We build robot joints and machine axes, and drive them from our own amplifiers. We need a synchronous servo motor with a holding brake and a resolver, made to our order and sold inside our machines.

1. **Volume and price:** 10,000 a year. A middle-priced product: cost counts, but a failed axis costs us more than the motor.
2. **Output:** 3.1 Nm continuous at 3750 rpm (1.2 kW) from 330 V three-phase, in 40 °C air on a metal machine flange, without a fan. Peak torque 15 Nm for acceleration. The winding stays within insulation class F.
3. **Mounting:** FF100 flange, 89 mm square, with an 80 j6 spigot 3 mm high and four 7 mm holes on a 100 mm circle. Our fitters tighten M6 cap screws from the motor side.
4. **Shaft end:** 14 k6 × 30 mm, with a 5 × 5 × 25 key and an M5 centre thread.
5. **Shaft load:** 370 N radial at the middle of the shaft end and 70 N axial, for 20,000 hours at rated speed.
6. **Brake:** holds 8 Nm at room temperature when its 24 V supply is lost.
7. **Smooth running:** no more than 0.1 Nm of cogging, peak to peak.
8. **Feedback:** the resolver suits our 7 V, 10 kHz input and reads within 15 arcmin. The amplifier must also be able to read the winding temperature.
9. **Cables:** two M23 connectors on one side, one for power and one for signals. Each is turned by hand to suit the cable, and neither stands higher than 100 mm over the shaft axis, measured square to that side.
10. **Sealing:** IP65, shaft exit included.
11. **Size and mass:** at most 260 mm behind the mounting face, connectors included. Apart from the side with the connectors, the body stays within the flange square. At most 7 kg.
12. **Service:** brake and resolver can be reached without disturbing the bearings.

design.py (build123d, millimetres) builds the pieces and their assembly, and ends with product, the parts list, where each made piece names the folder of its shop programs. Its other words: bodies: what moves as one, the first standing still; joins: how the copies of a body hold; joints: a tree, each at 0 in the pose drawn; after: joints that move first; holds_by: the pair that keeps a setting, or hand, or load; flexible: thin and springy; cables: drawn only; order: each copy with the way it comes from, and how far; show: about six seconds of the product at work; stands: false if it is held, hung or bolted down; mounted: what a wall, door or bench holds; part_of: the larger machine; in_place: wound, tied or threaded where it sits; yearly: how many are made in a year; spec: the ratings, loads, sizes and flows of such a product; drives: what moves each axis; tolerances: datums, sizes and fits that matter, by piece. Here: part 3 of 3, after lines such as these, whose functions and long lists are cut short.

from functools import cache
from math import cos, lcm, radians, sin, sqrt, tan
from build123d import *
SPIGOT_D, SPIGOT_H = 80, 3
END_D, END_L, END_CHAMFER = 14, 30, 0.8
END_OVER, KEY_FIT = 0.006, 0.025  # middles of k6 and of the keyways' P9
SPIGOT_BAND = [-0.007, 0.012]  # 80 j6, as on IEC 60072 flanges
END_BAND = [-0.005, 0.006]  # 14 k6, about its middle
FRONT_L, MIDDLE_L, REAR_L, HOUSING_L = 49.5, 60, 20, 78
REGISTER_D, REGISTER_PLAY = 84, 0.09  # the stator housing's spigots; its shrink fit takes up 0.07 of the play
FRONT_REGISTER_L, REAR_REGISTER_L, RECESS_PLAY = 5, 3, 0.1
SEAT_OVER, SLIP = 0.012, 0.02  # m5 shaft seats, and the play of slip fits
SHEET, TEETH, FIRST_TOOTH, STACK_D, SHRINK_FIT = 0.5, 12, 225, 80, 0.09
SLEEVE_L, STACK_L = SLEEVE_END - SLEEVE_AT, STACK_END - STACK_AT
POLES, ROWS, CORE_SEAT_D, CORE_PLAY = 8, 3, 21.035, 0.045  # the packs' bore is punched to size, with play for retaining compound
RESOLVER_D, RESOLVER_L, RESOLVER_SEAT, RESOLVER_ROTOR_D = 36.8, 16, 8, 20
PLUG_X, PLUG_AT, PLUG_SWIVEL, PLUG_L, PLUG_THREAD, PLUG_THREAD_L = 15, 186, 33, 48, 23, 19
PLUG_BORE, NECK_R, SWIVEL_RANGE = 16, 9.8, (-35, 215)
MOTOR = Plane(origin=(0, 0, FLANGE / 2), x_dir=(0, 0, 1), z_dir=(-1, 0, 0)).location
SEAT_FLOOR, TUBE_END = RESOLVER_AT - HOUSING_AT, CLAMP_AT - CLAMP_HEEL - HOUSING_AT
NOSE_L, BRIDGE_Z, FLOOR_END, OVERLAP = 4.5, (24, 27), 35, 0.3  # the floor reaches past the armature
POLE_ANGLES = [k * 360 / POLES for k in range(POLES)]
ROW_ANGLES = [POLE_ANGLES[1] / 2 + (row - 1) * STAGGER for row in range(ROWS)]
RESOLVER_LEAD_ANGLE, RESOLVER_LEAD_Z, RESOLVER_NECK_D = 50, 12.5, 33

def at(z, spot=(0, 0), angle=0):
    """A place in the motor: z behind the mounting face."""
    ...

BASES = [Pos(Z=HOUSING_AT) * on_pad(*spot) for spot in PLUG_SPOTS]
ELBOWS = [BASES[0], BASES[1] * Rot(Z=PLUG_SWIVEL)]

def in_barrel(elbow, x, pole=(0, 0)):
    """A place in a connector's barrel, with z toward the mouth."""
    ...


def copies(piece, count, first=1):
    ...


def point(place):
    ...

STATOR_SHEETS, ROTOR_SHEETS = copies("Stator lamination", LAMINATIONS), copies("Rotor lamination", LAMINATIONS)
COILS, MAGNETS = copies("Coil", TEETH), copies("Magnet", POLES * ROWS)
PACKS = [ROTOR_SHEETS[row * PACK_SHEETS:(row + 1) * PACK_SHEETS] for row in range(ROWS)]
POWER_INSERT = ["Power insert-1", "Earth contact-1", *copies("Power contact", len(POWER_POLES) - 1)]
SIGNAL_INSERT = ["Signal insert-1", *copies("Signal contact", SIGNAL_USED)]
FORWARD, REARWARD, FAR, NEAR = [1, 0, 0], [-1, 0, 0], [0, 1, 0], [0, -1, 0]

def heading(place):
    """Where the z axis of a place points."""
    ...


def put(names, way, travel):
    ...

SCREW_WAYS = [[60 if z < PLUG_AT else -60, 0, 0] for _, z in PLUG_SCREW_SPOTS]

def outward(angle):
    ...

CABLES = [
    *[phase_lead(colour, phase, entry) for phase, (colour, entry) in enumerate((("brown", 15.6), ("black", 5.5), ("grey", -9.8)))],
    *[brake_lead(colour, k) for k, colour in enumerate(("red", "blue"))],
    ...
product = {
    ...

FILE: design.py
    "joints": [
        {"name": "shaft", "type": "hinge", "on": "stator", "moves": "rotor", "at": point(at(0)), "axis": FORWARD},
        # each connector is set by hand, outward from the other, and stays by the friction of its own swivel
        {"name": "power swivel", "type": "hinge", "on": "stator", "moves": "power elbow", "at": point(MOTOR * BASES[0]), "axis": FAR,
         "range": [-a for a in SWIVEL_RANGE[::-1]], "after": {"signal swivel": 90 - PLUG_SWIVEL}, "holds_by": ["Connector base-1", "Connector elbow-1"]},
        {"name": "signal swivel", "type": "hinge", "on": "stator", "moves": "signal elbow", "at": point(MOTOR * BASES[1]), "axis": FAR,
         "range": [a - PLUG_SWIVEL for a in SWIVEL_RANGE], "after": {"power swivel": -90}, "holds_by": ["Connector base-2", "Connector elbow-2"]},
    ],
    # 264 turns a phase link 0.158 Wb cold and 0.147 Wb hot, with the stagger: 1.34 and 1.24 Nm/A, falling to 1.0 at the peak
    # at 3750 rpm the EMF is 304 V cold; 3.1 Nm take 2.3 A and 326 V cold, 2.5 A and 315 V hot
    "drives": [{"joint": "shaft", "by": ["Coil-1", "Magnet-9"], "rated": 3.1, "peak": 15, "speed": 3750 * 6, "brake": True}],
    "cables": CABLES,
    # the two spigots of the stator housing set the bearing seats in line; the flange's spigot and the resolver's seat run true to them
    "tolerances": {
        "Stator housing": {"features": [*[{"at": [(REGISTER_D - REGISTER_PLAY) / 2, 0, z], "size": "js6"} for z in (FRONT_REGISTER_L / 2, SLEEVE_L - REAR_REGISTER_L / 2)],
                                        {"at": [(STACK_D - SHRINK_FIT) / 2, 0, SLEEVE_L / 2], "size": "JS7"}]},
        "Front shield": {"features": [{"at": [REGISTER_D / 2, 0, FRONT_L - FRONT_REGISTER_L / 2], "size": "JS7"},
                                      {"at": [SPIGOT_D / 2, 0, -SPIGOT_H / 2], "size": SPIGOT_BAND, "position": 0.05}]},
        "Rear shield": {"features": [{"at": [REGISTER_D / 2, 0, REAR_REGISTER_L / 2], "size": "JS7"}]},
        "Rear housing": {"features": [{"at": [(RESOLVER_D + SLIP) / 2, 0, SEAT_FLOOR + RESOLVER_SEAT / 2], "position": 0.04}]},
        "Shaft": {"features": [{"at": [(END_D + END_OVER) / 2, 0, -END_L / 2], "size": END_BAND}]},
    },
    "order": [
        {"group": "wound stator", "steps": [
            {"put": STATOR_SHEETS[:1]},
            *[put(name, REARWARD, 5) for name in STATOR_SHEETS[1:]],
            put(copies("Slot liner", TEETH), REARWARD, 70),
            put(copies("Tooth insulator", TEETH), REARWARD, 10),
            put(copies("Tooth insulator", TEETH, TEETH + 1), FORWARD, 10),
            put(copies("Coil pin", 2 * TEETH), REARWARD, 15),
            {"put": COILS, "in_place": "wound"},
            put(copies("Slot wedge", TEETH), REARWARD, 85),
            put(copies("Phase separator", TEETH), REARWARD, 85),
            put("Connection board-1", REARWARD, 10),
            put("Temperature sensor-1", REARWARD, 15),
            {"put": ["Insulating collar-1"], "in_place": "wound"},
            # the hot housing drops down to its shoulder; a fixture clocks it by a dowel hole to the stack's notch
            put("Stator housing-1", FORWARD, 80)]},
        *[{"group": f"rotor pack {row}", "steps": [{"put": pack[:1]}, *[put(name, REARWARD, 5) for name in pack[1:]]]} for row, pack in enumerate(PACKS, 1)],
        {"group": "closed rear shield", "steps": [
            {"put": ["Rear shield-1"]},
            put(["Dowel-2", "Face O-ring-2"], FORWARD, 15),
            put("Spigot O-ring-1", REARWARD, 10),
            put(["Rear bearing inner ring-1", "Rear bearing outer ring-1"], REARWARD, 20),
            put("Bearing plate-1", REARWARD, 10),
            put(copies("Plate screw", 3), REARWARD, 15)]},
        {"group": "magnet rotor", "steps": [
            {"put": ["Shaft-1"]},
            put("Balancing disc-1", REARWARD, 180),
            put(copies("Core key", ROWS), FAR, 10),
            *[put(name, REARWARD, 180) for name in (*[f"@rotor pack {row + 1}" for row in range(ROWS)], "Balancing disc-2")],
            *[put(name, outward(POLE_ANGLES[k % POLES] + ROW_ANGLES[k // POLES]), 10) for k, name in enumerate(MAGNETS)],
            {"put": ["Bandage-1"], "in_place": "wound"},
            # both bearings are pressed on by their inner rings, with the shaft on the anvil
            put(["Front bearing inner ring-1", "Front bearing outer ring-1"], FORWARD, 60),
            put("@closed rear shield", REARWARD, 125)]},
        {"put": ["Front shield-1"]},
        put(["Dowel-1", "Face O-ring-1", "Wave washer-1", "Bearing O-ring-1"], REARWARD, 55),
        put("@wound stator", REARWARD, 25),
        # the rotor goes in between the centres of a guide fixture, the lower one through the seal's seat, until both shields hold it
        put("@magnet rotor", REARWARD, 165),
        put(copies("Tie screw", 4), REARWARD, 110),
        put("Brake spacer-1", REARWARD, 95),
        put("Brake shim-1", REARWARD, 80),
        put("Brake key-1", FAR, 50),
        put(["Brake body-1", "Brake armature-1"], REARWARD, 95),
        put(copies("Brake screw", 3), REARWARD, 50),
        # the gap is gauged with this nut tight, while the brake lies open
        put("Hub nut-1", REARWARD, 55),
        # the leads are threaded through the carrier, and their contacts clicked into the sockets
        {"put": ["Lead carrier-1"], "path": [[-NOSE_L - 1, 0, 0], [0, -20, 0]]},
        put(["Motor socket-1", "Brake socket-1", "Sensor socket-1"], NEAR, 15),
        put("Rear housing-1", REARWARD, 100),
        put(copies("Housing screw", 4), REARWARD, 85),
        put(["Resolver stator-1", "Resolver rotor-1"], REARWARD, 35),
        put("Resolver nut-1", REARWARD, 15),
        put(copies("Resolver clamp", 3), REARWARD, 20),
        put(copies("Clamp screw", 3), REARWARD, 25),
        put(copies("Lead bush", 2), FAR, 15),
        put(copies("Connector O-ring", 2), FAR, 10),
        *[put([f"Connector base-{k}", f"Connector elbow-{k}"], FAR, 10) for k in (1, 2)],
        *[{"put": [name], "path": [[0, 8.3, 0], [*way]]} for name, way in zip(copies("Connector screw", 8), SCREW_WAYS)],
        put(POWER_INSERT, heading(in_barrel(ELBOWS[0], 0)), 35),
        put(SIGNAL_INSERT, heading(in_barrel(ELBOWS[1], 0)), 35),
        # the connectors come with their pigtails, whose plugs and earth lug pass through the bushes
        put("Earth lug-1", REARWARD, 40),
        put("Earth washer-1", REARWARD, 40),
        put("Earth screw-1", REARWARD, 45),
        put(["Motor plug-1", "Brake plug-1", "Sensor plug-1"], REARWARD, 30),
        {"put": ["Resolver plug-1"], "path": [[6 * v for v in outward(RESOLVER_LEAD_ANGLE)], [-20, 0, 0]]},
        put("Cover gasket-1", REARWARD, 20),
        put("Cover-1", REARWARD, 20),
        # these go in dry and bare, and their heads are painted afterwards
        put(copies("Cover screw", 4), REARWARD, 30),
        put("Shaft seal-1", FORWARD, 45),
        {"put": ["Output key-1"], "path": [[0, 5, 0], [END_L, 0, 0]]},
        put("Rating plate-1", FAR, 50),
    ],
    "show": [{"move": {"shaft": 180}, "seconds": 0.9}, {"move": {"shaft": 270}, "seconds": 0.6}, {"move": {"shaft": -90}, "seconds": 1.2},
             {"move": {"shaft": 1080}, "seconds": 3.3, "steady": True}],
    "spec": {"size": [END_L + PLUG_AT + PLUG_L, None, None], "grams": 6000, "volts": 330, "watts": 1200, "ip": 65,
             "mates": [["Front shield-1", "PCD 100"]],
             "loads": [{"joint": "shaft", "newton_metres": 15}, {"on": "Shaft-1", "newtons": 370, "way": [0, 0, -1], "at": point(at(-END_L / 2))}]},
}
